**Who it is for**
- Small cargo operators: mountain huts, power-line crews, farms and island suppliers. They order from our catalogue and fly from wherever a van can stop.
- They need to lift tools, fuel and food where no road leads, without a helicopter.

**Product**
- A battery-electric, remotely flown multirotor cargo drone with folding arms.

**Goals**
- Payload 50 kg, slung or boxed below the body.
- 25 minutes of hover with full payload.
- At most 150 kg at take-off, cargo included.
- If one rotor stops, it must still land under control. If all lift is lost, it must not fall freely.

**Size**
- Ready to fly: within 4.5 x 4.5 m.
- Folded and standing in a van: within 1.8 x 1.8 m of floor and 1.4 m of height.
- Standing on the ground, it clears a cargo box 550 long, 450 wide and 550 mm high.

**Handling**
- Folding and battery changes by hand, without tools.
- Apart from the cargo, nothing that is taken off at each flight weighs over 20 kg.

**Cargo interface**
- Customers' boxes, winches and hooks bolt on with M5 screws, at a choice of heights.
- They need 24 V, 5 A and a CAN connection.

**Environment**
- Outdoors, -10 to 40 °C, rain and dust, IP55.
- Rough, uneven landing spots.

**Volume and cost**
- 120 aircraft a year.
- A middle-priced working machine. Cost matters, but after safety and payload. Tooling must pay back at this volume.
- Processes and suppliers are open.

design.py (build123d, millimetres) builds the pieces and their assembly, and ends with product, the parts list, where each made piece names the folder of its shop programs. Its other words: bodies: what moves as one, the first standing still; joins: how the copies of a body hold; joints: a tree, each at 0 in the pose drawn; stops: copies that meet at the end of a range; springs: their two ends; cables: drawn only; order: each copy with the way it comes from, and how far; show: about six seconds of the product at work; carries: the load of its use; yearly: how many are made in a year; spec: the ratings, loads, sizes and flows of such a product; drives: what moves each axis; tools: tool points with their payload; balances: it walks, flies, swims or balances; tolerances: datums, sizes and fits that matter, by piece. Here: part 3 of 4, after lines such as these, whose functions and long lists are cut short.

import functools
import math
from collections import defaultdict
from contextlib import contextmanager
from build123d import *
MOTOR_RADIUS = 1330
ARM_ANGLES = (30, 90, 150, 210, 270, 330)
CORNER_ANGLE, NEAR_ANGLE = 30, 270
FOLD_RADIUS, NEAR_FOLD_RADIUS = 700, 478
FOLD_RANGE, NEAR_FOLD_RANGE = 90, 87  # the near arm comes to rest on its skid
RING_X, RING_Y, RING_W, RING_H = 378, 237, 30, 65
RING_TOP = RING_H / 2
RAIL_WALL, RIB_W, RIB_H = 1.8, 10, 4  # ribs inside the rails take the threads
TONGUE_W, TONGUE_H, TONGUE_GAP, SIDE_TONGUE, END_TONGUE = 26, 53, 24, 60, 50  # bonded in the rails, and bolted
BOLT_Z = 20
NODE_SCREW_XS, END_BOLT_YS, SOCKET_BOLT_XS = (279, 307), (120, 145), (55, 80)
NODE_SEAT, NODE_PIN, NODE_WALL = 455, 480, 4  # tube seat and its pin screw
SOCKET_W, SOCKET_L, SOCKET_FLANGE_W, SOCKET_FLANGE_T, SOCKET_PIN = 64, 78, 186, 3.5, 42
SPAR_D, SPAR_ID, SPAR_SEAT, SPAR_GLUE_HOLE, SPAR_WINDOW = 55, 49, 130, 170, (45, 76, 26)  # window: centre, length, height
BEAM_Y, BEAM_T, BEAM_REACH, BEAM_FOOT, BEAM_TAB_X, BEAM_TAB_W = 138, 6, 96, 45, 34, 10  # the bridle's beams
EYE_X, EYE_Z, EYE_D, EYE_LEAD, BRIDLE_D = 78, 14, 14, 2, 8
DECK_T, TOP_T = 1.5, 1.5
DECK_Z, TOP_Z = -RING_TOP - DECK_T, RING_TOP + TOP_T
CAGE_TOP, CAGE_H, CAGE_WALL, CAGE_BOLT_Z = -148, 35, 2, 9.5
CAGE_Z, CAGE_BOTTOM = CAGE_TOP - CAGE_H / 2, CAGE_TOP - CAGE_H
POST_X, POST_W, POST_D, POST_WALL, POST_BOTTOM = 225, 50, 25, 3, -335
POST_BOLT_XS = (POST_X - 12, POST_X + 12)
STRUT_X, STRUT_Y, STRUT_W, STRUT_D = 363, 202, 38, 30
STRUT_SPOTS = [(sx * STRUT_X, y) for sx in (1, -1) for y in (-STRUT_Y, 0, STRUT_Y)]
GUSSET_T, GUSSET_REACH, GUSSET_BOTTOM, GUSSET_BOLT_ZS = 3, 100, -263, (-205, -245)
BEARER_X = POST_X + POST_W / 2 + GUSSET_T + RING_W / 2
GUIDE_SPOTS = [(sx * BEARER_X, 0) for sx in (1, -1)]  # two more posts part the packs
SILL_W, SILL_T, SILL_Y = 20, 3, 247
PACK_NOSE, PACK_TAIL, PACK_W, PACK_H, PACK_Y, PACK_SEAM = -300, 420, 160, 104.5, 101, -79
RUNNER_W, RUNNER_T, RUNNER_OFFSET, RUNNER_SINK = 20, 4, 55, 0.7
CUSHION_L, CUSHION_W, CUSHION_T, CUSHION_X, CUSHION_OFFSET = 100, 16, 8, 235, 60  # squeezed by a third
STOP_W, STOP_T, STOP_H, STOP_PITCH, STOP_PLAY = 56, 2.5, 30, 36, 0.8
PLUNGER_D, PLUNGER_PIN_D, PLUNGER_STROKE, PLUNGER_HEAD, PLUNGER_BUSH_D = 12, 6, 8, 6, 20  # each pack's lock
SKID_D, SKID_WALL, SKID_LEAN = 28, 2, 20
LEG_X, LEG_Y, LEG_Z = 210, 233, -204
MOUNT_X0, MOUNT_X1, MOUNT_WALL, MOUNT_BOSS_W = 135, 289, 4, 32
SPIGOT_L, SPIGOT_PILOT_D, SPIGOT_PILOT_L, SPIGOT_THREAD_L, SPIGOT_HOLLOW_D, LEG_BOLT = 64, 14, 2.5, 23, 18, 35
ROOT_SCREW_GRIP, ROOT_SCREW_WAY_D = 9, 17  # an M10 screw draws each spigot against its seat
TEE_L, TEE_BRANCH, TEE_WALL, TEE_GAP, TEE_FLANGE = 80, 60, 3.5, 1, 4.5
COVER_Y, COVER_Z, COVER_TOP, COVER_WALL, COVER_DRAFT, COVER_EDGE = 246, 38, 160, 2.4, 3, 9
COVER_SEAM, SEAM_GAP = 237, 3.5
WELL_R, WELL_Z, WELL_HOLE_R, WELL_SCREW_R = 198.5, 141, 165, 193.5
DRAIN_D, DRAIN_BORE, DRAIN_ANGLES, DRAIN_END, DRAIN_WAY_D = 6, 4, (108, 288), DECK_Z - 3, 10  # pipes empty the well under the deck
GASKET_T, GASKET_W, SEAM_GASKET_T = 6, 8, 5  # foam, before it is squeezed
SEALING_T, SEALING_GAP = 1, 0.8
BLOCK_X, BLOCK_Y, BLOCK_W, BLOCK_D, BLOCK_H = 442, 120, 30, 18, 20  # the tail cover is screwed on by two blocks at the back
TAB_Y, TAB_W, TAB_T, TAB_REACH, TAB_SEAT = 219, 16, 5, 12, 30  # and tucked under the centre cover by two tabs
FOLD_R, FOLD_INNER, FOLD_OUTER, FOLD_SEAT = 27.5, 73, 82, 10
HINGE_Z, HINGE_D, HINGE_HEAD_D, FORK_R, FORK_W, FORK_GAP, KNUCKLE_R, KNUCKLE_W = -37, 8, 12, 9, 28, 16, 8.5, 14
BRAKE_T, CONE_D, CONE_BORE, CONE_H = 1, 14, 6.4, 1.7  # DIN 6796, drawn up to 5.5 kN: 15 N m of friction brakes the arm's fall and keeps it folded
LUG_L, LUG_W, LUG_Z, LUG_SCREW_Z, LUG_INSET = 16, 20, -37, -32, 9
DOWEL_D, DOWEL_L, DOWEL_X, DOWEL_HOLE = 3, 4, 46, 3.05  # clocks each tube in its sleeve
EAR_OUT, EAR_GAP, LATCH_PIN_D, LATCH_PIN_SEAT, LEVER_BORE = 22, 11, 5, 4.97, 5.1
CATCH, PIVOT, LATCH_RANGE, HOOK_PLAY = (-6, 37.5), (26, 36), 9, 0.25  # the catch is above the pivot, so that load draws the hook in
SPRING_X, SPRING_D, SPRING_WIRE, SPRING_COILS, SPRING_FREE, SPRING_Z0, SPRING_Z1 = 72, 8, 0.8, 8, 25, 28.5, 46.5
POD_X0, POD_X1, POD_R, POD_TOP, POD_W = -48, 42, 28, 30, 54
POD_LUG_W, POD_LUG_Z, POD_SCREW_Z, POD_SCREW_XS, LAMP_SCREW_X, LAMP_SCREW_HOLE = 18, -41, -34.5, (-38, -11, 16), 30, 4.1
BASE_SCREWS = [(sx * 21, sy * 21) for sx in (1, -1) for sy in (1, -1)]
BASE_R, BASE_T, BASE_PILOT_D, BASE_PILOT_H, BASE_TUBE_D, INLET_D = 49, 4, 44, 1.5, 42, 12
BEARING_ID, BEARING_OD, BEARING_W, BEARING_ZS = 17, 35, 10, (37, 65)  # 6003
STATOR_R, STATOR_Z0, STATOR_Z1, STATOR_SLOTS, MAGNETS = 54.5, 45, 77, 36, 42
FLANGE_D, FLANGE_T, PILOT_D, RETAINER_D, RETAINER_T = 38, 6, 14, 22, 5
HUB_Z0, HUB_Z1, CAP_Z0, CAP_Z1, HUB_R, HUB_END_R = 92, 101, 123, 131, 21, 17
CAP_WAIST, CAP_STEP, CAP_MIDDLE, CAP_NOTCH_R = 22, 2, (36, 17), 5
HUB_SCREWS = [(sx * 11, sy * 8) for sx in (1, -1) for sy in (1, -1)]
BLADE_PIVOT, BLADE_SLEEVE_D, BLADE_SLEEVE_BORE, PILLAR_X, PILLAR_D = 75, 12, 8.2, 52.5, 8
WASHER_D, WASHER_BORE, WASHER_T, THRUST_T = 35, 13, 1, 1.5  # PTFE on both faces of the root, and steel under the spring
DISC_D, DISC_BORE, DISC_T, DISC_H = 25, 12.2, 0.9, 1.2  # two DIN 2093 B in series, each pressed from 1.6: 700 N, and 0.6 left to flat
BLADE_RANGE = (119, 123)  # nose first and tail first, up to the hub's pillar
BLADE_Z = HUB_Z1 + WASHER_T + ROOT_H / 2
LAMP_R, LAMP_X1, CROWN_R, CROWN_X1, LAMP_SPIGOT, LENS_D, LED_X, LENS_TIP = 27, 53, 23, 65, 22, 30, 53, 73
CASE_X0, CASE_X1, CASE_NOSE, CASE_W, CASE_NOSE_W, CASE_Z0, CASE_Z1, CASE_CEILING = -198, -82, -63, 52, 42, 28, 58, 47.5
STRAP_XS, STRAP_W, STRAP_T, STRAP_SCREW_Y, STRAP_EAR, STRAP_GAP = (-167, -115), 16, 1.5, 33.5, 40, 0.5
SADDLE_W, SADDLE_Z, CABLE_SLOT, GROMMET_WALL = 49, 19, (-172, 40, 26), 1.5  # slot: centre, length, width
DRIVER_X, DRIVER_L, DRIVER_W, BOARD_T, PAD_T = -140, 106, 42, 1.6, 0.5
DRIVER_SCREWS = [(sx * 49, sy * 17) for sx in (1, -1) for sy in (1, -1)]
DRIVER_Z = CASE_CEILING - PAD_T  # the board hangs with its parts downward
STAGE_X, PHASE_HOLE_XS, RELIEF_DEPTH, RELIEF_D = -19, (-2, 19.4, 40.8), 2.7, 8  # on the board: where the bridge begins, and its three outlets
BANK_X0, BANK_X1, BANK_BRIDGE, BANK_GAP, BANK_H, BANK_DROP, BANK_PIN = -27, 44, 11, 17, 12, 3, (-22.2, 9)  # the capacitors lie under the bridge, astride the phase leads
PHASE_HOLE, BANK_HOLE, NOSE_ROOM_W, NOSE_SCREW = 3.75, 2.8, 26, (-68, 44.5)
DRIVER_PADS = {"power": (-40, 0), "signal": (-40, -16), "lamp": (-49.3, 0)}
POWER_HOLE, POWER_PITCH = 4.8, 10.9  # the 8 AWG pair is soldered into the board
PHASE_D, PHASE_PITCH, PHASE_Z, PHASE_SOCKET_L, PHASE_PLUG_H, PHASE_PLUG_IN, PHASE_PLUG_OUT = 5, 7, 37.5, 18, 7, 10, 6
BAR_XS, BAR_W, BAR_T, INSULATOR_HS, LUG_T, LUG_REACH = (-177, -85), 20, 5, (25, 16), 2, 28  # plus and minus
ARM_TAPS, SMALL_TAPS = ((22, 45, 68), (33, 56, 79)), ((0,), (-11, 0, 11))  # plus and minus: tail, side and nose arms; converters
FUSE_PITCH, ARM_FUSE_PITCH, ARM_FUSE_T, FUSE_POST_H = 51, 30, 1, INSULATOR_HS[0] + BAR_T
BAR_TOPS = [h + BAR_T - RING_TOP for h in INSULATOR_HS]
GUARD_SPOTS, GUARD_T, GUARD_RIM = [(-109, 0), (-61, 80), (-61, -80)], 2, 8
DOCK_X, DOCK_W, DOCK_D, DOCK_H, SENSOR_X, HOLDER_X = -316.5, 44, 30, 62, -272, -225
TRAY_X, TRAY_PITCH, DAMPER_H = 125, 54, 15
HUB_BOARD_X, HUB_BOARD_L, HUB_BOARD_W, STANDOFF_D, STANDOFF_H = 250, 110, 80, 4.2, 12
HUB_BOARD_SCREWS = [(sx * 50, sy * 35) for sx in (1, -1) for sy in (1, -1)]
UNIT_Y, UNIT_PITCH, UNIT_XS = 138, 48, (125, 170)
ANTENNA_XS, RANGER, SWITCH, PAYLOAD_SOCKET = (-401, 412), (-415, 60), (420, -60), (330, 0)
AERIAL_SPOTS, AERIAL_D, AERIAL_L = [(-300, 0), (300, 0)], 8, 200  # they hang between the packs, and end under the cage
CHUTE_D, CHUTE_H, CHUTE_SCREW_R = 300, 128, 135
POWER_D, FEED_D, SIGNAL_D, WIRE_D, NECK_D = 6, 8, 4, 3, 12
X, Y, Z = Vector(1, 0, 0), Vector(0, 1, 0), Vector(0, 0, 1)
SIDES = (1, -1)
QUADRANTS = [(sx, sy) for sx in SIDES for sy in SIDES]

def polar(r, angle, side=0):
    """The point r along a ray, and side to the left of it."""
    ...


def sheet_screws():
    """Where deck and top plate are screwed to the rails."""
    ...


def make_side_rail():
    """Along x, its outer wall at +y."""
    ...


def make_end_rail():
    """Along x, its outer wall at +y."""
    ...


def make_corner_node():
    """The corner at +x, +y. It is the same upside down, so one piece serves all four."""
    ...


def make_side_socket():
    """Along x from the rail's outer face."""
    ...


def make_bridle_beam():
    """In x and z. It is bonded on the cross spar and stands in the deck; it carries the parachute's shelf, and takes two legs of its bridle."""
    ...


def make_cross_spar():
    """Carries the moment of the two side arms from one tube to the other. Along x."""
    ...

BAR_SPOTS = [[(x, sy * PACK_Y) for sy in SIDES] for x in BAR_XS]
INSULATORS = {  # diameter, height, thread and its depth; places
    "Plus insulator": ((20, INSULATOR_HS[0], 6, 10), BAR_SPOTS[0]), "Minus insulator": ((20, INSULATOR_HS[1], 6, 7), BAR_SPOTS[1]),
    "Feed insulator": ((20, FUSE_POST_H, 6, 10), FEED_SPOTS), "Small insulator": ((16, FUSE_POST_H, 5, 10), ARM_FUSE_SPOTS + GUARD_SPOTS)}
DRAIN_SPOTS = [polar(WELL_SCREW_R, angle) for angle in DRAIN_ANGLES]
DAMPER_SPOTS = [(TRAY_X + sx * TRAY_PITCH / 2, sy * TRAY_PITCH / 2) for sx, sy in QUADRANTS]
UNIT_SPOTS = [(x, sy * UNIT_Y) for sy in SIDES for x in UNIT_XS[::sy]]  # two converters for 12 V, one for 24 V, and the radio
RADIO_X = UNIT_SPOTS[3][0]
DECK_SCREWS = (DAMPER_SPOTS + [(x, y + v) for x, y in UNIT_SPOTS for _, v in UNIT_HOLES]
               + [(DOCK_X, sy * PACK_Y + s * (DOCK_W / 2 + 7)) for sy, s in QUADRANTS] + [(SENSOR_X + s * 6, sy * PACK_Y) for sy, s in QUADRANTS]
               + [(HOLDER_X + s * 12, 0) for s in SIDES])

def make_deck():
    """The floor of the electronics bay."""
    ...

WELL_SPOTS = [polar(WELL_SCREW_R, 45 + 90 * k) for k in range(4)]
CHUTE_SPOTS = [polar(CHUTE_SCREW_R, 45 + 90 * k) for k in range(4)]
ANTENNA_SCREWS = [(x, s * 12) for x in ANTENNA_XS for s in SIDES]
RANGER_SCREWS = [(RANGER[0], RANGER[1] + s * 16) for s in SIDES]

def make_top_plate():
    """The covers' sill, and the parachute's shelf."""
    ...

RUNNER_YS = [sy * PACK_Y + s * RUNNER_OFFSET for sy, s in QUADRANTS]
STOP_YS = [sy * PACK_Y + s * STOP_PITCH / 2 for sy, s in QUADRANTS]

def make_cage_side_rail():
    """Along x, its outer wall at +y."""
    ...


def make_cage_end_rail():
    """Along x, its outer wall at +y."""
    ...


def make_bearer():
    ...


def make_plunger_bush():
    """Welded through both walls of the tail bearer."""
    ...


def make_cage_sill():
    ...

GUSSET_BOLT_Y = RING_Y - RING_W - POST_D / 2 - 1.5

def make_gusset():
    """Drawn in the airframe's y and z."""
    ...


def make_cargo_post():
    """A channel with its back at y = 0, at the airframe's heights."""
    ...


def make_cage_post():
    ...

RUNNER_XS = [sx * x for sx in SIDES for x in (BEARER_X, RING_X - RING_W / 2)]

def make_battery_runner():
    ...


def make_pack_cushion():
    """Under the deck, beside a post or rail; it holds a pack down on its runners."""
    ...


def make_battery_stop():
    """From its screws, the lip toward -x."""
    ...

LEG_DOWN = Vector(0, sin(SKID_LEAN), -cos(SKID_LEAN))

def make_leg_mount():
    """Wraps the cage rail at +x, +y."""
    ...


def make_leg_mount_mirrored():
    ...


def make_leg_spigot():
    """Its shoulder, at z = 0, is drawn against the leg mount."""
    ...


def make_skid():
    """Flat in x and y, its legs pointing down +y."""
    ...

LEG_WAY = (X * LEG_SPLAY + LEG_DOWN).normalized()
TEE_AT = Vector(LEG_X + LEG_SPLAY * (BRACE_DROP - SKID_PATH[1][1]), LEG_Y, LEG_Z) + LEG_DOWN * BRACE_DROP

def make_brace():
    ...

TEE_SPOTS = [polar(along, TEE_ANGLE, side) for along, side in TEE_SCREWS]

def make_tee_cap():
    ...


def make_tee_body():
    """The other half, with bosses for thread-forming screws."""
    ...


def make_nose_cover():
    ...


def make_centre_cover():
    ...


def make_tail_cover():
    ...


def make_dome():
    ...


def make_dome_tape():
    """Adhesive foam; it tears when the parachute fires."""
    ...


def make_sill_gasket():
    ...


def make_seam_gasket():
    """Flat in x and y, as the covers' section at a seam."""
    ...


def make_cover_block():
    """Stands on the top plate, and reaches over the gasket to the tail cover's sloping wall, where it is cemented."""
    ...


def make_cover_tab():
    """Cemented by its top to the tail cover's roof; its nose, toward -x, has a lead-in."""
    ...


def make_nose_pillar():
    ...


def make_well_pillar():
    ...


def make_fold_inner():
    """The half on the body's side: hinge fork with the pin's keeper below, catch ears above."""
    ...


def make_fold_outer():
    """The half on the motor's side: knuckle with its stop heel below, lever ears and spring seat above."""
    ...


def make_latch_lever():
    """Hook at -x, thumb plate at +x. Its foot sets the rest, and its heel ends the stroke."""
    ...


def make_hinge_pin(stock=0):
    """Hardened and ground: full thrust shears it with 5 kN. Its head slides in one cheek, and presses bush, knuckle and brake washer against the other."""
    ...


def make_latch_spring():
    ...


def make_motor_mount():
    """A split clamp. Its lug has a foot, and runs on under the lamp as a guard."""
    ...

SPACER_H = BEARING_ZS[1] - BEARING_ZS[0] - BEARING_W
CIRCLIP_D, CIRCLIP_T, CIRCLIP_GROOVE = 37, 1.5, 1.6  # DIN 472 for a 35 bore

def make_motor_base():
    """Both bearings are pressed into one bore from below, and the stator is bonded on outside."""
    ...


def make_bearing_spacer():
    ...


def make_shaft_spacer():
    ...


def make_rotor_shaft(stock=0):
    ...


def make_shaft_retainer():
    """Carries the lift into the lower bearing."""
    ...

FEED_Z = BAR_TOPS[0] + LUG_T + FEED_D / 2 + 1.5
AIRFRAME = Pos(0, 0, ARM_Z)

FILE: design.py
SCREWS = {
    "Screw M3x6, nylon patch": ("ISO7380", 3, 6), "Screw M3x12, nylon patch": ("ISO7380", 3, 12), "Screw M4x8, thread lock": ("ISO7380", 4, 8),
    "Screw M4x12, thread lock": ("ISO7380", 4, 12), "Cover screw M4x12, nylon patch": ("ISO7380", 4, 12), "Screw M4x20, thread lock": ("ISO7380", 4, 20),
    "Screw M5x10, nylon patch": ("ISO7380", 5, 10), "Screw M5x16, thread lock": ("ISO7380", 5, 16), "Leg bolt M5x35": ("ISO7380", 5, 35), "Post bolt M5x40": ("ISO7380", 5, 40),
    "Post bolt M5x45": ("ISO7380", 5, 45), "Screw M6x8, nylon patch": ("ISO7380", 6, 8), "Screw M6x12, nylon patch": ("ISO7380", 6, 12),
    "Cover screw M6x12, nylon patch": ("ISO7380", 6, 12), "Screw M6x16, nylon patch": ("ISO7380", 6, 16), "Clamp screw M5x16, thread lock": ("ISO4762", 5, 16),
    "Tie bolt M6x130, thread lock": ("ISO4762", 6, 130), "Tie bolt M6x140": ("ISO4762", 6, 140), "Leg screw M10x30, thread lock": ("ISO4762", 10, 30),
    "Runner screw M4x10, nylon patch": ("ISO10642", 4, 10), "Hub screw M5x50, thread lock": ("ISO10642", 5, 50), "Retainer screw M6x16, thread lock": ("ISO10642", 6, 16),
    "Blade screw M8x40, thread lock": ("ISO10642", 8, 40), "Pin screw M6x10, thread lock": ("ISO4026", 6, 10), "Stud M6x20, nylon patch": ("ROD", 6, 20)}
(M3, M3_LONG, M4_SHORT, M4, COVER_M4, M4_LONG, M5_SHORT, M5, LEG_M5, RING_M5, POST_M5, M6_SHORT, M6, COVER_M6, M6_LONG, CLAMP_M5, TIE_M6, LONG_TIE_M6, LEG_M10,
 RUNNER_M4, HUB_M5, RETAINER_M6, BLADE_M8, PIN_M6, STUD_M6) = SCREWS

places, bodies = defaultdict(list), defaultdict(list, frame=[])
joins, joints, stops, springs, drives, cables, order = [], [], [], [], [], [], []
benches = [order]


def point(frame, at):
    return [round(v, 3) for v in (frame * Pos(Vector(at))).position]


def way_in(frame, way):
    return [round(v, 5) for v in (frame * Pos(Vector(way).normalized())).position - frame.position]


def facing(at, way, across=None):
    """A place whose z points along way."""
    return Location(Plane(Vector(at), x_dir=across, z_dir=Vector(way)))


def fit(name, spots, way, travel=40, frame=AIRFRAME, body="frame", to=None, by=None):
    """Puts copies at spots in one step, coming from way, and joins each to the copy (or copies) named in to."""
    names = []
    for spot in spots if isinstance(spots, list) else [spots]:
        places[name].append(frame * spot)
        names.append(f"{name}-{len(places[name])}")
    bodies[body] += names
    joins.extend([name, other, by] for name in names for other in ([to] if isinstance(to, str) else to or []))
    benches[-1].append({"put": list(names), "from": way_in(frame, way), "travel": travel})
    return names if isinstance(spots, list) else names[0]


def screw_in(name, points, way, frame=AIRFRAME, body="frame"):
    """Screws whose heads bear at points and look along way."""
    return fit(name, [facing(p, way) for p in points], way, SCREWS[name][2] + 2, frame, body)


def together(count):
    """Makes one step of the last ones: the parts of a bought unit go in as one."""
    steps = benches[-1]
    steps[-count:] = [{**steps[-1], "put": [name for step in steps[-count:] for name in step["put"]]}]


def nut_on(d, points, way, frame=AIRFRAME, travel=13):
    return fit(f"Locknut M{d}", [facing(p, way) for p in points], way, travel, frame)


@contextmanager
def group(name, way, travel, frame=AIRFRAME):
    """What is fitted within is built aside, and then put on as one."""
    benches.append([])
    yield
    steps = benches.pop()
    benches[-1] += [{"group": name, "steps": steps}, {"put": [f"@{name}"], "from": way_in(frame, way), "travel": travel}]


def hinge(name, on, frame, at, axis, **words):
    joints.append({"name": name, "type": "hinge", "on": on, "moves": name, "at": point(frame, at), "axis": way_in(frame, axis), **words})


def on_side(sy):
    return Rot(0, 0, 90 - 90 * sy)


def on_end(sx):
    return Rot(0, 0, -90 * sx)


def build_leg(side):
    """A skid with its two mounts. The cross bolts clock the spigots before the screws draw them tight."""
    fit("Skid", facing((0, LEG_Y, LEG_Z), X.cross(LEG_DOWN), X), Z, frame=side)
    for sx, name in zip(SIDES, ("Leg mount", "Leg mount, mirrored")):
        seat = Vector(sx * LEG_X, LEG_Y, LEG_Z)
        fit("Leg spigot", facing(seat, LEG_DOWN, X), -LEG_DOWN, SPIGOT_L + 5, side)
        screw_in(LEG_M5, [seat + LEG_DOWN * LEG_BOLT + X * sx * SKID_D / 2], sx * X, side)
        nut_on(5, [seat + LEG_DOWN * LEG_BOLT - X * sx * SKID_D / 2], -sx * X, side)
        fit(name, Pos(), -LEG_DOWN, 10, side)
        screw_in(LEG_M10, [seat - LEG_DOWN * ROOT_SCREW_GRIP], -LEG_DOWN, side)


def build_cage():
    """The lower ring and its posts are TIG welded in a jig; the cargo posts and the legs are bolted to it."""
    rail = Pos(0, RING_Y - RING_W / 2, CAGE_Z)
    sides = [fit("Cage side rail", on_side(1) * rail, Z)]
    bearers = fit("Bearer", [Pos(sx * BEARER_X, 0, CAGE_Z) * on_end(sx) for sx in SIDES], -Y, to=sides, by="weld")
    sides.append(fit("Cage side rail", on_side(-1) * rail, -Y, to=bearers, by="weld"))
    fit("Plunger bush", [Pos(BEARER_X, sy * PACK_Y, CAGE_BOTTOM) for sy in SIDES], -Z, to=bearers[0], by="weld")
    for sx, bearer, side in zip(SIDES, bearers, sides):
        end = fit("Cage end rail", Pos(sx * (RING_X - RING_W / 2), 0, CAGE_Z) * on_end(sx), sx * X, to=sides, by="weld")
        for spots, foot in ((STRUT_SPOTS, end), (GUIDE_SPOTS, bearer)):
            fit("Cage post", [Pos(x, y, CAGE_TOP) for x, y in spots if x * sx > 0], Z, to=foot, by="weld")
        fit("Cage sill", on_side(sx) * Pos(0, SILL_Y - SILL_W / 2, CAGE_BOTTOM - SILL_T), -Z, to=side, by="weld")
        fit("Gusset", [facing((sx * (POST_X + POST_W / 2 + GUSSET_T / 2) - sy * GUSSET_T / 2, 0, 0), sy * X, sy * Y) for sy in SIDES], -Z, 60, to=bearer, by="weld")
    for sy in SIDES:
        side = AIRFRAME * on_side(sy)
        bolts = [(sx * x, CAGE_Z + sz * CAGE_BOLT_Z) for sx, sz in QUADRANTS for x in POST_BOLT_XS]
        fit("Crush sleeve", [facing((x, RING_Y, z), -Y) for x, z in bolts], Y, 32, side)
        fit("Cargo post", [Pos(sx * POST_X, RING_Y - RING_W, 0) * Rot(0, 0, 180) for sx in SIDES], -Y, 40, side)
        with group(f"leg {sy:+}", Y, 45, side):
            build_leg(side)
        for sx in SIDES:
            screw_in(M5, [(sx * (POST_X + POST_W / 2 + GUSSET_T), GUSSET_BOLT_Y, z) for z in GUSSET_BOLT_ZS], sx * X, side)
            nut_on(5, [(sx * (POST_X + POST_W / 2 - POST_WALL), GUSSET_BOLT_Y, z) for z in GUSSET_BOLT_ZS], -sx * X, side)
        screw_in(POST_M5, [(x, RING_Y + MOUNT_WALL, z) for x, z in bolts], Y, side)
        nut_on(5, [(x, RING_Y - RING_W - POST_WALL, z) for x, z in bolts], -Y, side, 25)
    fit("Battery runner", [Pos(0, y, CAGE_TOP) for y in RUNNER_YS], Z)
    screw_in(RUNNER_M4, [(x, y, CAGE_TOP + RUNNER_T - RUNNER_SINK) for x in RUNNER_XS for y in RUNNER_YS], Z)
    fit("Battery stop", [Pos(RING_W / 2 - RING_X, sy * PACK_Y, CAGE_TOP) * Rot(0, 0, 180) for sy in SIDES], Z)
    screw_in(M5_SHORT, [(RING_W / 2 - RING_X, y, CAGE_TOP + STOP_T) for y in STOP_YS], Z)
    for n, sy in enumerate(SIDES, 1):
        lock, at = f"pack lock {n}", (BEARER_X, sy * PACK_Y, CAGE_BOTTOM)
        pair = [fit("Plunger body", Pos(*at), -Z, 50), fit("Plunger pin", Pos(*at), -Z, 50, body=lock)]
        together(2)
        joints.append({"name": lock, "type": "slide", "on": "frame", "moves": lock, "at": point(AIRFRAME, at), "axis": [0, 0, -1], "range": [0, PLUNGER_STROKE], "holds_by": pair})
        stops.extend({"joint": lock, "at": end, "between": pair} for end in (0, PLUNGER_STROKE))


def build_ring():
    """Nodes and rails of the upper ring, bonded in a jig. Gives the copy that seats each arm."""
    seats, rails = {}, []

    def end_frame(sx):
        end = AIRFRAME * on_side(sx)
        rail = fit("End rail", Pos(RING_X - RING_W / 2, 0, 0) * on_end(1), Z, frame=end)
        for sy in SIDES:
            seats[(90 - 90 * sx + sy * CORNER_ANGLE) % 360] = fit("Corner node", Rot(90 - 90 * sy, 0, 0), sy * Y, END_TONGUE + 5, end, to=rail, by="glue")
            screw_in(M5_SHORT, [(x, sy * RING_Y, sz * BOLT_Z) for x in NODE_SCREW_XS for sz in SIDES], sy * Y, end)
        screw_in(M5_SHORT, [(RING_X, sy * y, sz * BOLT_Z) for sy, sz in QUADRANTS for y in END_BOLT_YS], X, end)

    end_frame(1)
    for sy in SIDES:
        side, bolts = AIRFRAME * on_side(sy), [(sx * x, sz * BOLT_Z) for sx, sz in QUADRANTS for x in SOCKET_BOLT_XS]
        with group(f"side rail {sy:+}", -X, SIDE_TONGUE + 5):
            rails.append(fit("Side rail", Pos(0, RING_Y - RING_W / 2, 0), Z, frame=side))
            fit("Rivet nut", [facing((x, RING_Y, z), Y) for x, z in bolts], Y, 15, side, to=rails[-1], by="crimp")
            seats[180 - 90 * sy] = fit("Side socket", Pos(0, RING_Y, 0) * Rot(0, 0, 90), Y, frame=side)
            screw_in(M5, [(x, RING_Y + SOCKET_FLANGE_T, z) for x, z in bolts], Y, side)
    with group("nose frame", -X, SIDE_TONGUE + 5):
        end_frame(-1)
    joins.extend([seat, rails[angle > 180], "glue"] for angle, seat in seats.items() if angle % 180 != 90)
    return seats


def build_deck():
    """The deck with its electrics, as a unit."""
    floor = -RING_TOP
    deck = fit("Deck", Pos(0, 0, DECK_Z), Z)
    fit("Standoff", [Pos(HUB_BOARD_X + x, y, DECK_Z) for x, y in HUB_BOARD_SCREWS], -Z, 10, to=deck, by="press")
    fit("Damper", [Pos(x, y, floor) for x, y in DAMPER_SPOTS], Z)
    fit("Converter 12 V", [Pos(x, y, floor) for x, y in UNIT_SPOTS[:2]], Z)
    fit("Converter 24 V", Pos(*UNIT_SPOTS[2], floor), Z)
    fit("Radio", Pos(*UNIT_SPOTS[3], floor), Z)
    fit("Battery socket", [Pos(DOCK_X, sy * PACK_Y, floor) for sy in SIDES], Z, 75)
    fit("Payload socket", Pos(*PAYLOAD_SOCKET, floor), Z)
    fit("Panel nut", facing((*PAYLOAD_SOCKET, DECK_Z), -Z), -Z, 15)
    fit("Radio aerial", [Pos(x, y, floor) for x, y in AERIAL_SPOTS], Z, AERIAL_L + 5)
    fit("Panel nut", [facing((x, y, DECK_Z), -Z) for x, y in AERIAL_SPOTS], -Z, AERIAL_L + 5)
    fit("Pack cushion", [Pos(sx * CUSHION_X, sy * PACK_Y + s * CUSHION_OFFSET, DECK_Z - CUSHION_T) for sx, sy in QUADRANTS for s in SIDES], -Z, 10, to=deck, by="glue")
    fit("Fuse holder", Pos(HOLDER_X, 0, floor), Z)
    fit("Current sensor", [Pos(SENSOR_X, sy * PACK_Y, floor) for sy in SIDES], Z)
    screw_in(M3, [(x, y, DECK_Z) for x, y in DECK_SCREWS], -Z)
    tray = fit("Controller tray", Pos(TRAY_X, 0, floor + DAMPER_H), Z)
    screw_in(M3, [(x, y, floor + DAMPER_H + TOP_T) for x, y in DAMPER_SPOTS], Z)
    fit("Flight controller", Pos(TRAY_X, 0, floor + DAMPER_H + TOP_T), Z, to=tray, by="glue")  # on double-sided tape
    build_busbars()


def lug_turn(pole, kind, sy):
    """Where the lug of a tail (0), side (1) or nose (2) arm points. Those of the nose arms turn out, so that their leads pass round the plus bar's end."""
    return sy * (90, 135)[pole] if kind == 2 else 0


def arm_lug(pole, kind, sy):
    """A plus lug lies on its arm's fuse, a minus lug on its bar."""
    x, z = (BAR_XS[1], BAR_TOPS[1]) if pole else (BAR_XS[0] + ARM_FUSE_PITCH, BAR_TOPS[0] + ARM_FUSE_T)
    return Pos(x, sy * ARM_TAPS[pole][kind], z) * Rot(0, 0, lug_turn(pole, kind, sy))


def feed_lug(pole, sy):
    return Pos(BAR_XS[1], sy * PACK_Y, BAR_TOPS[1]) * Rot(0, 0, lug_turn(1, 2, sy)) if pole else Pos(BAR_XS[0] - FUSE_PITCH, sy * PACK_Y, BAR_TOPS[0] + LUG_T) * Rot(0, 0, 180)


def small_lug(pole, y):
    return Pos(BAR_XS[pole], y, BAR_TOPS[pole]) * Rot(0, 0, 180 * (not pole))


def build_busbars():
    """The minus bar lies lower, under its guard."""
    for name, ((_, _, d, _), spots) in INSULATORS.items():
        fit(name, [Pos(x, y, -RING_TOP) for x, y in spots], Z)
        screw_in(M6_SHORT if d == 6 else M5_SHORT, [(x, y, DECK_Z) for x, y in spots], -Z)
    for name, x, top in zip(("Plus busbar", "Minus busbar"), BAR_XS, BAR_TOPS):
        fit(name, Pos(x, 0, top - BAR_T), Z)
    fit("Fuse", [Pos(x, y, BAR_TOPS[0]) for x, y in BAR_SPOTS[0]], Z)
    screw_in(M6_LONG, [(x, y, BAR_TOPS[0] + LUG_T) for x, y in BAR_SPOTS[0]], Z)
    fit("Arm fuse", [Pos(BAR_XS[0] + ARM_FUSE_PITCH, sy * y, BAR_TOPS[0]) for y in ARM_TAPS[0] for sy in SIDES], Z)
    screw_in(M5_SHORT, [(BAR_XS[0], sy * y, BAR_TOPS[0] + ARM_FUSE_T) for y in ARM_TAPS[0] for sy in SIDES], Z)
    for name, screw, lugs in (("Feed lug", M6, [feed_lug(pole, sy) for pole in (0, 1) for sy in SIDES]),
                              ("Small lug", M5_SHORT, [small_lug(pole, y) for pole in (0, 1) for y in SMALL_TAPS[pole]])):
        fit(name, lugs, Z)
        screw_in(screw, [lug.position + Z * LUG_T for lug in lugs], Z)

def connect_arms():
    """The drivers' leads are drawn in through the arms, and get their lugs in the bay."""
    lugs = [arm_lug(pole, kind, sy) for pole in (0, 1) for kind in range(3) for sy in SIDES]
    fit("Lug", lugs, Z)
    screw_in(M5_SHORT, [lug.position + Z * LUG_T for lug in lugs], Z)
    fit("Busbar guard", Pos(0, 0, FUSE_POST_H - RING_TOP), Z)
    screw_in(M5_SHORT, [(x, y, FUSE_POST_H - RING_TOP + GUARD_T) for x, y in GUARD_SPOTS], Z)


def build_braces():
    for sx in SIDES:
        tees = []
        for sy in SIDES:
            leg = Vector(sx * LEG_WAY.X, sy * LEG_WAY.Y, LEG_WAY.Z)
            tees.append(AIRFRAME * facing((sx * TEE_AT.X, sy * TEE_AT.Y, TEE_AT.Z), leg.cross(-sy * Y), leg))
        pegs = leg.cross(Y)
        brace = fit("Brace", facing((sx * TEE_AT.X, 0, TEE_AT.Z), pegs, Y.cross(pegs)), sx * X)
        for k, tee in enumerate(tees):
            for name, turn, way in (("Tee body", Rot(180, 0, 0), -Z), ("Tee cap", Pos(), Z)):
                fit(name, turn, way, 25, tee, to=[brace, f"Skid-{k + 1}"], by="clamp")
            fit("Tee screw", [Pos(x, y, TEE_GAP / 2 + TEE_FLANGE) for x, y in TEE_SPOTS], Z, 18, tee)


def fold_radius(angle):
    return NEAR_FOLD_RADIUS if angle == NEAR_ANGLE else FOLD_RADIUS


def arm_frames(angle):
    """The arm's own axes at the aircraft's centre, at its fold and at its motor."""
    arm = AIRFRAME * Rot(0, 0, angle)
    return arm, arm * Pos(fold_radius(angle), 0, 0), arm * Pos(MOTOR_RADIUS, 0, 0)


SIDE_PIN = RING_Y + SOCKET_PIN
TUBES = {  # start, end, pin hole (radius, side), carries a pod
    "Corner tube": (NODE_SEAT, FOLD_RADIUS - FOLD_SEAT, (NODE_PIN, -1), False),
    "Far side tube": (SPAR_SEAT, FOLD_RADIUS - FOLD_SEAT, (SIDE_PIN, 1), False),
    "Near side tube": (SPAR_SEAT, NEAR_FOLD_RADIUS - FOLD_SEAT, (SIDE_PIN, 1), False),
    "Outer tube": (FOLD_RADIUS + FOLD_SEAT, MOTOR_RADIUS + POD_X1, None, True),
    "Long outer tube": (NEAR_FOLD_RADIUS + FOLD_SEAT, MOTOR_RADIUS + POD_X1, None, True)}


def build_arm(n, angle, seats):
    """Stub, fold joint with its latch, and outer tube."""
    arm, fold, pod = arm_frames(angle)
    body, latch, near = f"fold {n}", f"latch {n}", angle == NEAR_ANGLE
    stub = "Near side tube" if near else "Far side tube" if angle == 90 else "Corner tube"
    start, _, (pin_at, pin_side), _ = TUBES[stub]
    with group(f"stub {n}", X, 200, arm):
        inner = fit("Fold inner", Pos(), Z, frame=fold)
        catch = fit("Latch pin", facing((CATCH[0], -EAR_OUT / 2, CATCH[1]), Y), Y, 25, fold, to=inner, by="press")
        fit(stub, Pos(start, 0, 0), -X, FOLD_INNER, arm, to=[inner, *seats], by="glue")
        fit("Dowel", facing((-DOWEL_X, FOLD_R, 0), -Y), Y, 8, fold, to=inner, by="glue")
        screw_in(M4_LONG, [(LUG_INSET - FOLD_INNER, -LUG_W / 2, LUG_SCREW_Z)], -Y, fold)
    screw_in(PIN_M6, [(pin_at, 0, pin_side * RING_TOP)], pin_side * Z, arm)
    with group(f"arm {n}", X, 30, arm):
        outer = fit("Fold outer", Pos(), Z, frame=fold, body=body)
        fit("Hinge bush", facing((0, KNUCKLE_W / 2, HINGE_Z), Y), Y, 20, fold, body, outer, "press")  # MoS2 paste on its flange; the brake washer stays dry
        fit("Brake washer", facing((0, -KNUCKLE_W / 2, HINGE_Z), -Y), -Y, 10, fold, body, outer, "glue")
        tube = fit("Long outer tube" if near else "Outer tube", Pos(FOLD_SEAT, 0, 0), X, FOLD_OUTER, fold, body, outer, "glue")
        fit("Dowel", facing((DOWEL_X, FOLD_R, 0), -Y), Y, 8, fold, body, outer, "glue")
        screw_in(M4_LONG, [(FOLD_OUTER - LUG_INSET, -LUG_W / 2, LUG_SCREW_Z)], -Y, fold, body)
    fit("Hinge pin", facing((0, 0, HINGE_Z), Y, X), Y, 45, fold)
    fit("Conical washer", facing((0, -FORK_W / 2, HINGE_Z), -Y), -Y, 14, fold)
    nut_on(6, [(0, -FORK_W / 2 - CONE_H, HINGE_Z)], -Y, fold)  # set with thread lock
    spring = fit("Latch spring", Pos(SPRING_X, 0, SPRING_Z0), Z, 10, fold, body)
    lever = fit("Latch lever", Pos(), Z, 25, fold, latch)
    fit("Latch pin", facing((PIVOT[0], -EAR_OUT / 2, PIVOT[1]), Y), Y, 25, fold, body, outer, "press")
    mount = fit("Motor mount", Pos(), X, POD_X1 - POD_X0 + 5, pod, body, tube, "clamp")
    travel = NEAR_FOLD_RANGE if near else FOLD_RANGE
    hinge(body, "frame", fold, (0, 0, HINGE_Z), Y, range=[0, travel], after={latch: LATCH_RANGE}, holds_by=[lever, catch])
    hinge(latch, body, fold, (PIVOT[0], 0, PIVOT[1]), Y, range=[0, LATCH_RANGE])
    stops.extend([{"joint": body, "at": 0, "between": [outer, inner]}, {"joint": body, "at": travel, "between": [mount, "Skid-2"] if near else [outer, inner]},
                  *({"joint": latch, "at": at, "between": [lever, outer]} for at in (0, LATCH_RANGE))])
    springs.append({"copy": spring, "from": [body, point(fold, (SPRING_X, 0, SPRING_Z0))], "to": [latch, point(fold, (SPRING_X, 0, SPRING_Z1))]})
    return tube


def build_pod(n, angle, tube):
    """Lamp, motor, driver and propeller. Neighbours turn opposite ways, so that their torques cancel: even rotors anticlockwise."""
    pod, body, rotor, ccw = arm_frames(angle)[2], f"fold {n}", f"rotor {n}", n % 2 == 0
    hub = pod * Rot(0, 0, 90)
    screw_in(CLAMP_M5, [(x, -POD_LUG_W / 2, POD_SCREW_Z) for x in POD_SCREW_XS], -Y, pod, body)
    with group(f"lamp {n}", X, LAMP_SPIGOT + 5, pod):
        bezel = fit("Lamp bezel", Pos(), Z, frame=pod, body=body)
        for name in ("Lamp", "Lamp lens"):
            fit(name, facing((LED_X, 0, 0), X), X, 20, pod, body, bezel, "glue")
    for sy in SIDES:
        screw_in(M4, [(LAMP_SCREW_X, sy * POD_R, 0)], sy * Y, pod, body)
    saddle = fit("Driver saddle", Pos(), Z, 15, pod, body, tube, "glue")
    fit("Grommet", Pos(CABLE_SLOT[0], 0, 0), Z, 15, pod, body, saddle, "glue")  # filled with sealant, which holds the wires against pull
    with group(f"driver {n}", Z, 30, pod):
        case = fit("Driver case", Pos(), Z, frame=pod, body=body)
        fit("Thermal pad", Pos(DRIVER_X, 0, DRIVER_Z), -Z, 25, pod, body)
        with group(f"driver board {n}", -Z, 25, pod):
            board = fit("Driver board", Pos(DRIVER_X, 0, DRIVER_Z) * Rot(180, 0, 0), Z, 25, pod, body)
            bank = fit("Capacitor bank", Pos(DRIVER_X, 0, DRIVER_Z - BOARD_T - BANK_DROP), -Z, 10, pod, body, board, "solder")
        joins.append([bank, case, "glue"])  # dabs of silicone
        screw_in(M3, [(DRIVER_X + x, y, DRIVER_Z - BOARD_T) for x, y in DRIVER_SCREWS], -Z, pod, body)
        socket = fit("Phase socket", Pos(CASE_NOSE, 0, 0), -Z, 25, pod, body, case, "glue")  # bedded in sealant
        for sy in SIDES:
            screw_in(M3_LONG, [(NOSE_SCREW[0], sy * CASE_NOSE_W / 2, NOSE_SCREW[1])], sy * Y, pod, body)
    joins.append([case, saddle, "glue"])  # a bead of sealant that can be cut; the straps hold the case
    fit("Driver strap", [Pos(x, 0, 0) for x in STRAP_XS], -Z, 60, pod, body, tube, "clamp")
    screw_in(M4_SHORT, [(x, sy * STRAP_SCREW_Y, CASE_Z0 - STRAP_GAP - STRAP_T) for x in STRAP_XS for sy in SIDES], -Z, pod, body)
    fit("Phase plug", Pos(CASE_NOSE, 0, 0), X, PHASE_PLUG_IN + 2, pod, body, socket, "press")
    with group(f"spindle {n}", Z, 40, pod):
        base = fit("Motor base", Pos(), Z, frame=pod, body=body)
        inners = []
        for z in BEARING_ZS[::-1]:
            fit("Bearing outer ring", Pos(0, 0, z), -Z, 50, pod, body, base, "press")
            inners.append(fit("Bearing inner ring", Pos(0, 0, z), -Z, 50, pod, rotor))
            together(2)
            if z == BEARING_ZS[1]:
                fit("Bearing spacer", Pos(0, 0, z - SPACER_H), -Z, 40, pod, body)
                fit("Shaft spacer", Pos(0, 0, z - SPACER_H), -Z, 40, pod, rotor)
        fit("Circlip", Pos(0, 0, BEARING_ZS[0] - CIRCLIP_T), -Z, 10, pod, body, base, "snap")
        fit("Rotor shaft", Pos(), Z, 45, hub, rotor, inners, "press")
        fit("Shaft retainer", Pos(0, 0, BEARING_ZS[0] - RETAINER_T), -Z, 10, pod, rotor)
        screw_in(RETAINER_M6, [(0, 0, BEARING_ZS[0] - RETAINER_T)], -Z, pod, rotor)
        stator = fit("Stator", Pos(), Z, 65, pod, body, base, "glue")
    screw_in(M4, [(x, y, POD_TOP + BASE_T) for x, y in BASE_SCREWS], Z, pod, body)
    with group(f"bell {n}", Z, 60, pod):
        bell = fit("Rotor bell", Pos(), Z, frame=hub, body=rotor)
        magnets = fit("Magnet ring", Pos(), -Z, 10, hub, rotor, bell, "glue")
    bar = fit("Hub bar", Pos(), Z, 30, hub, rotor)
    pivots = [(sx * BLADE_PIVOT, 0) for sx in SIDES]
    fit("Blade sleeve", [Pos(*p, HUB_Z1) for p in pivots], Z, 10, hub, rotor)
    washers = fit("Friction washer", [Pos(*p, HUB_Z1) for p in pivots], Z, 30, hub, rotor)
    for sx, tag, washer in zip(SIDES, "ab", washers):
        name = f"blade {n}{tag}"
        blade = fit("Blade CCW" if ccw else "Blade CW", on_side(sx) * Pos(BLADE_PIVOT, 0, BLADE_Z), Z, 30, hub, name)
        forth, back = BLADE_RANGE[::sx if ccw else -sx]
        hinge(name, rotor, hub, (sx * BLADE_PIVOT, 0, BLADE_Z), sx * Z, range=[-back, forth], holds_by=[washer, blade])
        stops.extend({"joint": name, "at": at, "between": [blade, bar]} for at in (-back, forth))
    for name, under, turn in (("Friction washer", THRUST_T + WASHER_T, 0), ("Thrust washer", THRUST_T, 0), ("Disc spring", 0, 0), ("Disc spring", -2 * DISC_H, 180)):
        fit(name, [Pos(*p, CAP_Z0 - 2 * DISC_H - under) * Rot(turn, 0, 0) for p in pivots], Z, 10, hub, rotor)
    fit("Hub cap", Pos(0, 0, CAP_Z0), Z, 10, hub, rotor)
    screw_in(HUB_M5, [(x, y, CAP_Z1 - CAP_STEP) for x, y in HUB_SCREWS], Z, hub, rotor)
    screw_in(BLADE_M8, [(*p, CAP_Z1) for p in pivots], Z, hub, rotor)
    hinge(rotor, body, pod, (0, 0, STATOR_Z0), Z if ccw else -Z)
    joints.insert(-2, joints.pop())
    drives.append({"joint": rotor, "by": [stator, magnets], "rated": 14.9, "peak": 28, "speed": 16200})


def screw_down(name, spots, z):
    """Cover screws, each through a sleeve and a rubber washer."""
    d = SCREWS[name][1]
    fit(f"Cover sleeve {d}", [Pos(x, y, z - COVER_WALL) for x, y in spots], Z, 5)
    fit(f"Sealing washer {d}", [Pos(x, y, z) for x, y in spots], Z, 5)
    screw_in(name, [(x, y, z + SEALING_GAP) for x, y in spots], Z)


def build_top():
    """Top plate, parachute, gaskets and covers."""
    with group("top", Z, 60):
        plate = fit("Top plate", Pos(0, 0, RING_TOP), Z)
        fit("Parachute", Pos(0, 0, TOP_Z), Z)
        screw_in(M5_SHORT, [(x, y, RING_TOP) for x, y in CHUTE_SPOTS], -Z)
        fit("Well pillar", [Pos(x, y, TOP_Z) for x, y in WELL_SPOTS], Z)
        screw_in(M4_SHORT, [(x, y, RING_TOP) for x, y in WELL_SPOTS], -Z)
        fit("Satellite antenna", [Pos(x, 0, TOP_Z) for x in ANTENNA_XS], Z)
        screw_in(M3, [(x, y, RING_TOP) for x, y in ANTENNA_SCREWS], -Z)
        fit("Rangefinder", facing((*RANGER, RING_TOP), -Z, Y), -Z)
        screw_in(M3, [(x, y, TOP_Z) for x, y in RANGER_SCREWS], Z)
        fit("Arming switch", Pos(*SWITCH, TOP_Z), Z)
        fit("Panel nut", facing((*SWITCH, RING_TOP), -Z), -Z, 20)
        fit("Sill gasket", Pos(0, 0, TOP_Z), Z, to=plate, by="glue")
    screw_in(M4_SHORT, [(x, y, TOP_Z) for x, y in sheet_screws()], Z)
    screw_in(STUD_M6, [(-STRUT_X, sy * STRUT_Y, TOP_Z + 10) for sy in SIDES], Z)
    fit("Nose pillar", [Pos(-STRUT_X, sy * STRUT_Y, TOP_Z) for sy in SIDES], Z, 15)
    with group("centre cover", Z, 210):
        centre = fit("Centre cover", Pos(), Z)
        fit("Drain pipe", [Pos(x, y, DRAIN_END) for x, y in DRAIN_SPOTS], -Z, 10, to=centre, by="glue")
        for sy in SIDES:
            fit("Seam gasket", facing((sy * COVER_SEAM + SEAM_GASKET_T / 2, 0, 0), -X, Z), sy * X, 10, to=centre, by="glue")
            fit("Vent membrane", on_side(sy) * Pos(0, COVER_Y - COVER_WALL, COVER_Z) * Rot(90 + COVER_DRAFT, 0, 0), -sy * Y, 10, to=centre, by="glue")
    screw_down(COVER_M4, WELL_SPOTS, WELL_Z)
    tape = fit("Dome tape", Pos(0, 0, WELL_Z), Z, to=centre, by="glue")
    fit("Dome", Pos(), Z, to=tape, by="glue")
    fit("Nose cover", Pos(), Z, 140)
    screw_down(COVER_M6, [(-STRUT_X, sy * STRUT_Y) for sy in SIDES], COVER_TOP)
    with group("tail cover", Z, 140):
        tail = fit("Tail cover", Pos(), Z)
        for sy in SIDES:
            fit("Cover tab", Pos(COVER_SEAM, sy * TAB_Y, COVER_TOP - COVER_WALL), -Z, 10, to=tail, by="glue")
            lug = fit("Cover block", Pos(BLOCK_X, sy * BLOCK_Y, TOP_Z), -X, 10, to=tail, by="glue")
            fit("Insert", facing((BLOCK_X, sy * BLOCK_Y, TOP_Z), -Z), -Z, 10, to=lug, by="press")  # set with heat
    order[-1] = {"put": ["@tail cover"], "turn": {"at": point(AIRFRAME, (COVER_SEAM, 0, COVER_TOP)), "axis": [0, -1, 0], "angle": 3}, "path": [[TAB_REACH + 4, 0, 0], [0, 0, 140]]}
    screw_in(COVER_M4, [(BLOCK_X, sy * BLOCK_Y, RING_TOP) for sy in SIDES], -Z)


def build_aircraft():
    build_cage()
    with group("upper frame", Z, AERIAL_L):
        seats = build_ring()
        with group("deck", -Z, 70):
            build_deck()
        screw_in(M4_SHORT, [(x, y, DECK_Z) for x, y in sheet_screws()], -Z)
    middle = [(x, y) for x, y in STRUT_SPOTS if not y]
    for name, spots in ((TIE_M6, [s for s in STRUT_SPOTS if s not in middle] + GUIDE_SPOTS), (LONG_TIE_M6, middle)):
        screw_in(name, [(x, y, CAGE_TOP - RAIL_WALL - RIB_H) for x, y in spots], -Z)
    nut_on(6, [(x, y, RAIL_WALL + RIB_H - RING_TOP) for x, y in middle] + [(x, y, -RING_TOP) for x, y in GUIDE_SPOTS], Z, travel=65)
    fit("Hub board", Pos(HUB_BOARD_X, 0, DECK_Z + STANDOFF_H), Z)
    screw_in(M3, [(HUB_BOARD_X + x, y, DECK_Z + STANDOFF_H + BOARD_T) for x, y in HUB_BOARD_SCREWS], Z)
    for sy in SIDES:
        bolts = [(sx * x, sz * BOLT_Z) for sx, sz in QUADRANTS for x in POST_BOLT_XS]
        screw_in(RING_M5, [(x, sy * RING_Y, z) for x, z in bolts], sy * Y)
        nut_on(5, [(x, sy * (RING_Y - RING_W - POST_WALL), z) for x, z in bolts], -sy * Y, travel=25)
    build_braces()
    with group("spar", Z, 70):
        spar = fit("Cross spar", Rot(0, 0, 90), Z)
        for sy in SIDES:
            fit("Bridle beam", facing((0, sy * BEAM_Y + BEAM_T / 2, 0), -Y, X), sy * Y, 80, to=spar, by="glue")
    for n, angle in enumerate(ARM_ANGLES, 1):
        build_pod(n, angle, build_arm(n, angle, [seats[angle]] + [spar] * (angle % 180 == 90)))
    connect_arms()
    build_top()
    for n, sy in enumerate(SIDES, 1):
        fit("Battery pack", Pos(0, sy * PACK_Y, 0), X, PACK_TAIL - PACK_NOSE + 100)
        order[-1]["aside"] = {f"Plunger pin-{n}": [0, 0, -PLUNGER_STROKE]}


# ---------------------------------------------------------------- cables

HUB_ARM_PORTS = {angle: (x, sy * 33) for angle, x, sy in ((150, -28, 1), (90, -4, 1), (30, 20, 1), (210, -28, -1), (270, -4, -1), (330, 20, -1))}
HUB_PORTS = {"12 V A": (-46, 22), "12 V B": (-46, 10), "controller": (-48, -14), "throttles": (-39, -14), "radio": (-26, -21), "sensors": (-12, -21), "pack": (2, -21),
             "pack data": (14, -21), "payload": (26, -21), "nose antenna": (41, 22), "tail antenna": (48, 8), "rangefinder": (2, 21), "switch": (41, -22)}
PORT_Z = DECK_Z + STANDOFF_H + BOARD_T + 4
TWIST_X, TWIST_R, TWIST_PITCH = 90, 14, 110
RED, BLACK, GREY = "red rubber", "black rubber", "grey rubber"


def via(at, way, frame=AIRFRAME, body="frame"):
    return [body, point(frame, at), way_in(frame, way)]


def cable(d, finish, *points):
    cables.append({"d": d, "finish": finish, "through": list(points)})


def from_lug(lug, d, way=X):
    return via((LUG_REACH, 0, d / 2 + 1.5), way, AIRFRAME * lug)


def port(at, way=Z):
    return via((HUB_BOARD_X + at[0], at[1], PORT_Z), way)


def along_arm(n, angle, side, lift):
    """Through socket, tubes and fold. Two loose turns in the outer tube give the 50 mm that folding draws out."""
    arm, fold, pod = arm_frames(angle)
    turns = [(TWIST_X + TWIST_PITCH * k / 4, 90 * (k + 1) - 120 * ((side > 0) - (side < 0))) for k in range(9)]
    return [via((NODE_SEAT - 60 if angle % 180 != 90 else SPAR_SEAT, side, lift), X, arm), via((-120, side, 7 + lift), X, fold), via((-20, side, lift - 12), X, fold),
            via((20, side, lift - 12), X, fold, f"fold {n}"), *(via((x, *polar(TWIST_R, a)), (TWIST_PITCH, *polar(0, a, math.tau * TWIST_R)), fold, f"fold {n}") for x, a in turns),
            via((turns[-1][0] + 45, side, lift - 3), X, fold, f"fold {n}"), via((-240, side, lift - 3), X, pod, f"fold {n}")]


def lay_arm_cables(n, angle):
    pod, body, sy, kind = arm_frames(angle)[2], f"fold {n}", 1 if angle < 180 else -1, {30: 0, 90: 1, 150: 2}[min(angle, 360 - angle)]
    board, inlet = DRIVER_Z - BOARD_T, DRIVER_X + DRIVER_PADS["power"][0]

    def in_pod(at, way):
        return via(at, way, pod, body)

    for pole, colour in enumerate((RED, BLACK)):
        lug, side = arm_lug(pole, kind, sy), POWER_PITCH * (pole - 0.5)
        y, z = lug.position.Y, lug.position.Z + POWER_D / 2 + 1.5
        run = [[via((25, y, z), X), via((130, y + sy * 55, 12), (1, sy * 0.6, 0)), via((270, y + sy * 115, 6), (1, sy * 0.45, 0))],
               [via((-38, y, z), X), via((-sy * side, y + sy * 36, 0), sy * Y)],
               [via((-185, sy * (128 + 9 * pole), 12), (-1, sy * 0.15, 0)), via((-285, y + sy * 76, 14), (-1, sy * 0.6, 0))]][kind]
        cable(POWER_D, colour, from_lug(lug, POWER_D), *run, *along_arm(n, angle, side, 0), in_pod((inlet - 22, side, -3), X), in_pod((inlet, side, 19), Z), in_pod((inlet, side, board - 1), Z))
    px, py = HUB_BOARD_X + HUB_ARM_PORTS[angle][0], HUB_ARM_PORTS[angle][1]
    run = [[via((px + 12, py + sy * 30, 8), (0.5, sy, 0))],
           [via((px - 25, py + sy * 20, 14), (-1, sy * 0.4, 0)), via((110, sy * 68, 22), -X), via((34, sy * 68, 7), -X), via((0, sy * 100, 7), sy * Y)],
           [via((px - 25, py + sy * 10, 14), -X), via((110, sy * 45, 20), -X), via((30, sy * 14, 8), -X), via((-30, sy * 14, 8), -X), via((-120, sy * 14, 22), -X), via((-255, sy * 132, 26), (-1, sy * 0.8, 0))]][kind]
    x, y = DRIVER_PADS["signal"]
    cable(SIGNAL_D, GREY, port(HUB_ARM_PORTS[angle]), *run, *along_arm(n, angle, 0, 7), in_pod((inlet - 8, 0, 0), X), in_pod((inlet + 9, 0, 22), Z), in_pod((inlet + 8, 10, 33), (-0.4, 1, 0.3)),
          in_pod((DRIVER_X + x, -y, board - 4), Z))
    for k, x in zip((-1, 1, 0), PHASE_HOLE_XS):
        cable(PHASE_D, BLACK, in_pod((DRIVER_X + x, 0, board - 1), (1, 0.3 * k, -1)), *[in_pod((DRIVER_X + x + 18, k * (PHASE_D + 0.5), PHASE_Z), X)] * abs(k),
              in_pod((CASE_NOSE - PHASE_SOCKET_L, k * PHASE_PITCH, PHASE_Z), X))
        cable(PHASE_D, BLACK, in_pod((CASE_NOSE + PHASE_PLUG_OUT, k * PHASE_PITCH, PHASE_Z), X), in_pod((-44, k * PHASE_PITCH, PHASE_Z), X))
    cable(2.5, GREY, in_pod((DRIVER_X + DRIVER_PADS["lamp"][0], 0, board - 4), -Z), in_pod((inlet, -15, 33), X), in_pod((inlet + 10, -7, 26), (0.3, 0.5, -1)), in_pod((inlet + 35, 0, 0), X), in_pod((LED_X, 0, 0), X))


def lay_cables():
    for n, angle in enumerate(ARM_ANGLES, 1):
        lay_arm_cables(n, angle)
    outlet, low = DOCK_X + DOCK_D / 2, 8 - RING_TOP
    for sy in SIDES:  # on both sockets plus is the lower outlet and minus the upper
        y = sy * PACK_Y
        cable(FEED_D, RED, via((outlet, y, FEED_Z), X), via((SENSOR_X + 10, y, FEED_Z), X), from_lug(feed_lug(0, sy), FEED_D, -X))
        cable(FEED_D, BLACK, via((outlet, y, FEED_Z + 18), X), via((SENSOR_X + 15, y + sy * 6, FEED_Z + 18), (1, sy * 0.3, 0)), via((-205, sy * 150, -6), (1, sy * 0.6, -0.3)), via((-150, sy * 152, -10), (1, -sy * 0.4, 0)),
              from_lug(feed_lug(1, sy), FEED_D, -X))
        cable(2.5, GREY, via((SENSOR_X, y - sy * 12, low), -sy * Y), via((-230, sy * 35, low), (1, -sy * 0.3, 0)), via((-198, sy * 22, low), (1, -sy, 0)), via((-165, -10, low + 2 * sy), X),
              via((-125, -11, low + 2 * sy), X), via((-70, -14, low + 2 * sy), X),
              via((-28, -14, -3 + 2 * sy), X), via((28, -14, -3 + 2 * sy), X), via((80, -8, 16), X), via((HUB_BOARD_X - 30, -8 + sy * 2, 16), X), port(HUB_PORTS["sensors"], -Z))
    inner = PACK_Y - DOCK_W / 2
    cable(WIRE_D, GREY, via((DOCK_X, inner, 10), -Y), via((DOCK_X, -inner, 10), -Y))
    cable(WIRE_D, GREY, via((DOCK_X + 8, -inner, 18), Y), via((-240, -30, 18), X), via((-90, -28, 16), X), via((-28, -28, 9), X), via((28, -28, 9), X), via((90, -26, 20), X), via((HUB_BOARD_X - 5, -21, 12), X),
          port(HUB_PORTS["pack data"], -Z))
    cable(WIRE_D, RED, from_lug(small_lug(0, 0), WIRE_D), via((HOLDER_X + 5, 0, 20 - RING_TOP), (-0.6, 0, -1)))
    unit_y = UNIT_Y - 30
    for k, ((x, side), tap) in enumerate(zip(UNIT_SPOTS, SMALL_TAPS[1][::-1])):
        y, sy = 19 - 3.5 * k, side // UNIT_Y
        starts = ([via((HOLDER_X + 20, 10, low - 5 + 4 * k), X), via((-150, 11, low - 5 + 4 * k), X), via((-70, 13, low - 5 + 4 * k), X)], [from_lug(small_lug(1, tap), WIRE_D)])
        for pole, (colour, start) in enumerate(zip((RED, BLACK), starts)):
            z, inlet = -2 - 4 * pole, x - 12 + 5 * pole
            cable(WIRE_D, colour, *start, via((-28, y, z), X), via((28, y, z), X), via((75, sy * (62 - 8 * k), z - 16), (1, sy * 0.7, 0)), via((inlet - 6, sy * (unit_y - 22), low), (0.6, sy, 0)),
                  via((inlet, sy * unit_y, low), sy * Y))
    for (x, side), name in zip(UNIT_SPOTS, ("12 V B", "12 V A", "pack")):
        at, sy = HUB_PORTS[name], side // UNIT_Y
        cable(SIGNAL_D, GREY, via((x + 6, sy * unit_y, low), -sy * Y), via((x + 18, sy * 75, -6), (0.5, -sy, 0.2)), via((HUB_BOARD_X + at[0] - 4, at[1] + sy * 16, 2), (0.3, -sy, 0)), port(at, -Z))
    payload = via((*PAYLOAD_SOCKET, -RING_TOP + 12), -Z)
    cable(SIGNAL_D, GREY, via((UNIT_XS[1] + 14, -unit_y, low), Y), via((215, -85, -12), X), via((300, -70, -6), (1, 0.5, 0)), via((PAYLOAD_SOCKET[0], PAYLOAD_SOCKET[1] - 18, 2), Y), payload)
    cable(WIRE_D, GREY, port(HUB_PORTS["payload"]), via((305, -12, 4), (1, 0.4, 0)), payload)
    for name, y in (("controller", -4), ("throttles", -12)):
        cable(SIGNAL_D, GREY, via((TRAY_X + 22, y, -5), X), via((HUB_BOARD_X + HUB_PORTS[name][0] - 16, y - 4, 0), X), port(HUB_PORTS[name], -Z))
    cable(SIGNAL_D, GREY, via((RADIO_X, -unit_y, low), Y), via((HUB_BOARD_X + HUB_PORTS["radio"][0] - 20, -34, 2), (1, 0.6, 0)), port(HUB_PORTS["radio"], -Z))
    (nose, _), (tail, _), flange = *AERIAL_SPOTS, 4 - RING_TOP
    cable(WIRE_D, BLACK, via((RADIO_X + 12, -unit_y, low), Y), via((170, -68, low - 4), X), via((265, -62, low - 4), (1, 0.3, 0)), via((tail - 12, -45, flange), (0.3, 1, 0)), via((tail, -9, flange), Y))
    cable(WIRE_D, BLACK, via((RADIO_X - 12, -unit_y, low), Y), via((60, -74, -6), (-1, 0.3, 0.2)), via((28, -72, -3), -X), via((-28, -72, 3), -X), via((-90, -60, 14), -X), via((-200, -56, 14), -X),
          via((nose + 15, -40, -20), (-0.6, 1, -0.3)), via((nose, -9, flange), Y))
    cable(3, GREY, via((TRAY_X - 25, 14, TOP_Z), -Z), via((TRAY_X - 5, 14, 6), -Z))
    cable(SIGNAL_D, GREY, via((ANTENNA_XS[0] + 20, 0, TOP_Z + 10), X), via((-340, 0, TOP_Z + 10), X), via((-190, -5, 24), X), via((-90, -10, 20), X), via((-28, -20, -4), X), via((28, -20, -4), X),
          via((90, -12, 24), X), via((HUB_BOARD_X + 15, 20, 16), X), port(HUB_PORTS["nose antenna"], -Z))
    cable(3, GREY, via((*RANGER, RING_TOP), Z), via((RANGER[0] + 20, RANGER[1], TOP_Z + 18), X), via((-340, 45, TOP_Z + 10), X), via((-240, 30, 18), X), via((-90, 28, 16), X), via((-28, 28, 9), X),
          via((28, 28, 9), X), via((80, 27, 22), X), via((HUB_BOARD_X - 17, 21, 12), X), port(HUB_PORTS["rangefinder"], -Z))
    for name, start in (("tail antenna", [via((ANTENNA_XS[1] - 20, 0, TOP_Z + 10), -X)]),
                        ("switch", [via((*SWITCH, TOP_Z + 12), Z), via((SWITCH[0] - 20, SWITCH[1], TOP_Z + 30), -X)])):
        cable(3, GREY, *start, via((RING_X - RING_W - 8, HUB_PORTS[name][1], TOP_Z + 10), -X), port(HUB_PORTS[name], -Z))
    for sx, sy in QUADRANTS:  # the bridle's four legs of polyethylene braid, 50 kN each, rise beside the container, straight through the cover's opening; their loops are left out
        x, y, rim = sx * EYE_X, sy * BEAM_Y, (CHUTE_D / 2 - 10) / math.hypot(EYE_X, BEAM_Y)
        cable(BRIDLE_D, "orange fabric", via((x, y, RING_TOP), Z), via((x, y, TOP_Z + CHUTE_H - 20), Z), via((x * rim, y * rim, TOP_Z + CHUTE_H), (-x, -y, 60)))


def copies(name, shape):
    return [place * shape for place in places[name]]


if __name__ == "__main__":
    build_aircraft()
    lay_cables()
    assembly = Compound(children=[
        *copies("Corner node", make_corner_node()),  # Corner node
        *copies("Side rail", make_side_rail()),  # Side rail
        *copies("End rail", make_end_rail()),  # End rail
        *copies("Side socket", make_side_socket()),  # Side socket
        *copies("Bridle beam", make_bridle_beam()),  # Bridle beam
        *copies("Cross spar", make_cross_spar()),  # Cross spar
        *copies("Deck", make_deck()),  # Deck
        *copies("Top plate", make_top_plate()),  # Top plate
        *copies("Cage side rail", make_cage_side_rail()),  # Cage side rail
        *copies("Cage end rail", make_cage_end_rail()),  # Cage end rail
        *copies("Bearer", make_bearer()),  # Bearer
        *copies("Plunger bush", make_plunger_bush()),  # Plunger bush
        *copies("Cage sill", make_cage_sill()),  # Cage sill
        *copies("Gusset", make_gusset()),  # Gusset
        *copies("Cargo post", make_cargo_post()),  # Cargo post
        *copies("Cage post", make_cage_post()),  # Cage post
        *copies("Battery runner", make_battery_runner()),  # Battery runner
        *copies("Pack cushion", make_pack_cushion()),  # Pack cushion
        *copies("Battery stop", make_battery_stop()),  # Battery stop
        *copies("Leg mount", make_leg_mount()),  # Leg mount
        *copies("Leg mount, mirrored", make_leg_mount_mirrored()),  # Leg mount, mirrored
        *copies("Leg spigot", make_leg_spigot()),  # Leg spigot
        *copies("Skid", make_skid()),  # Skid
        *copies("Brace", make_brace()),  # Brace
        *copies("Tee cap", make_tee_cap()),  # Tee cap
        *copies("Tee body", make_tee_body()),  # Tee body
        *copies("Nose cover", make_nose_cover()),  # Nose cover
        *copies("Centre cover", make_centre_cover()),  # Centre cover
        *copies("Tail cover", make_tail_cover()),  # Tail cover
        *copies("Dome", make_dome()),  # Dome
        *copies("Dome tape", make_dome_tape()),  # Dome tape
        *copies("Sill gasket", make_sill_gasket()),  # Sill gasket
        *copies("Seam gasket", make_seam_gasket()),  # Seam gasket
        *copies("Cover block", make_cover_block()),  # Cover block
        *copies("Cover tab", make_cover_tab()),  # Cover tab
        *copies("Nose pillar", make_nose_pillar()),  # Nose pillar
        *copies("Well pillar", make_well_pillar()),  # Well pillar
        *copies("Fold inner", make_fold_inner()),  # Fold inner
        *copies("Fold outer", make_fold_outer()),  # Fold outer
        *copies("Latch lever", make_latch_lever()),  # Latch lever
        *copies("Hinge pin", make_hinge_pin()),  # Hinge pin
        *copies("Latch spring", make_latch_spring()),  # Latch spring

        *copies("Motor mount", make_motor_mount()),  # Motor mount
        *copies("Motor base", make_motor_base()),  # Motor base
        *copies("Bearing spacer", make_bearing_spacer()),  # Bearing spacer
        *copies("Shaft spacer", make_shaft_spacer()),  # Shaft spacer
        *copies("Rotor shaft", make_rotor_shaft()),  # Rotor shaft
        *copies("Shaft retainer", make_shaft_retainer()),  # Shaft retainer
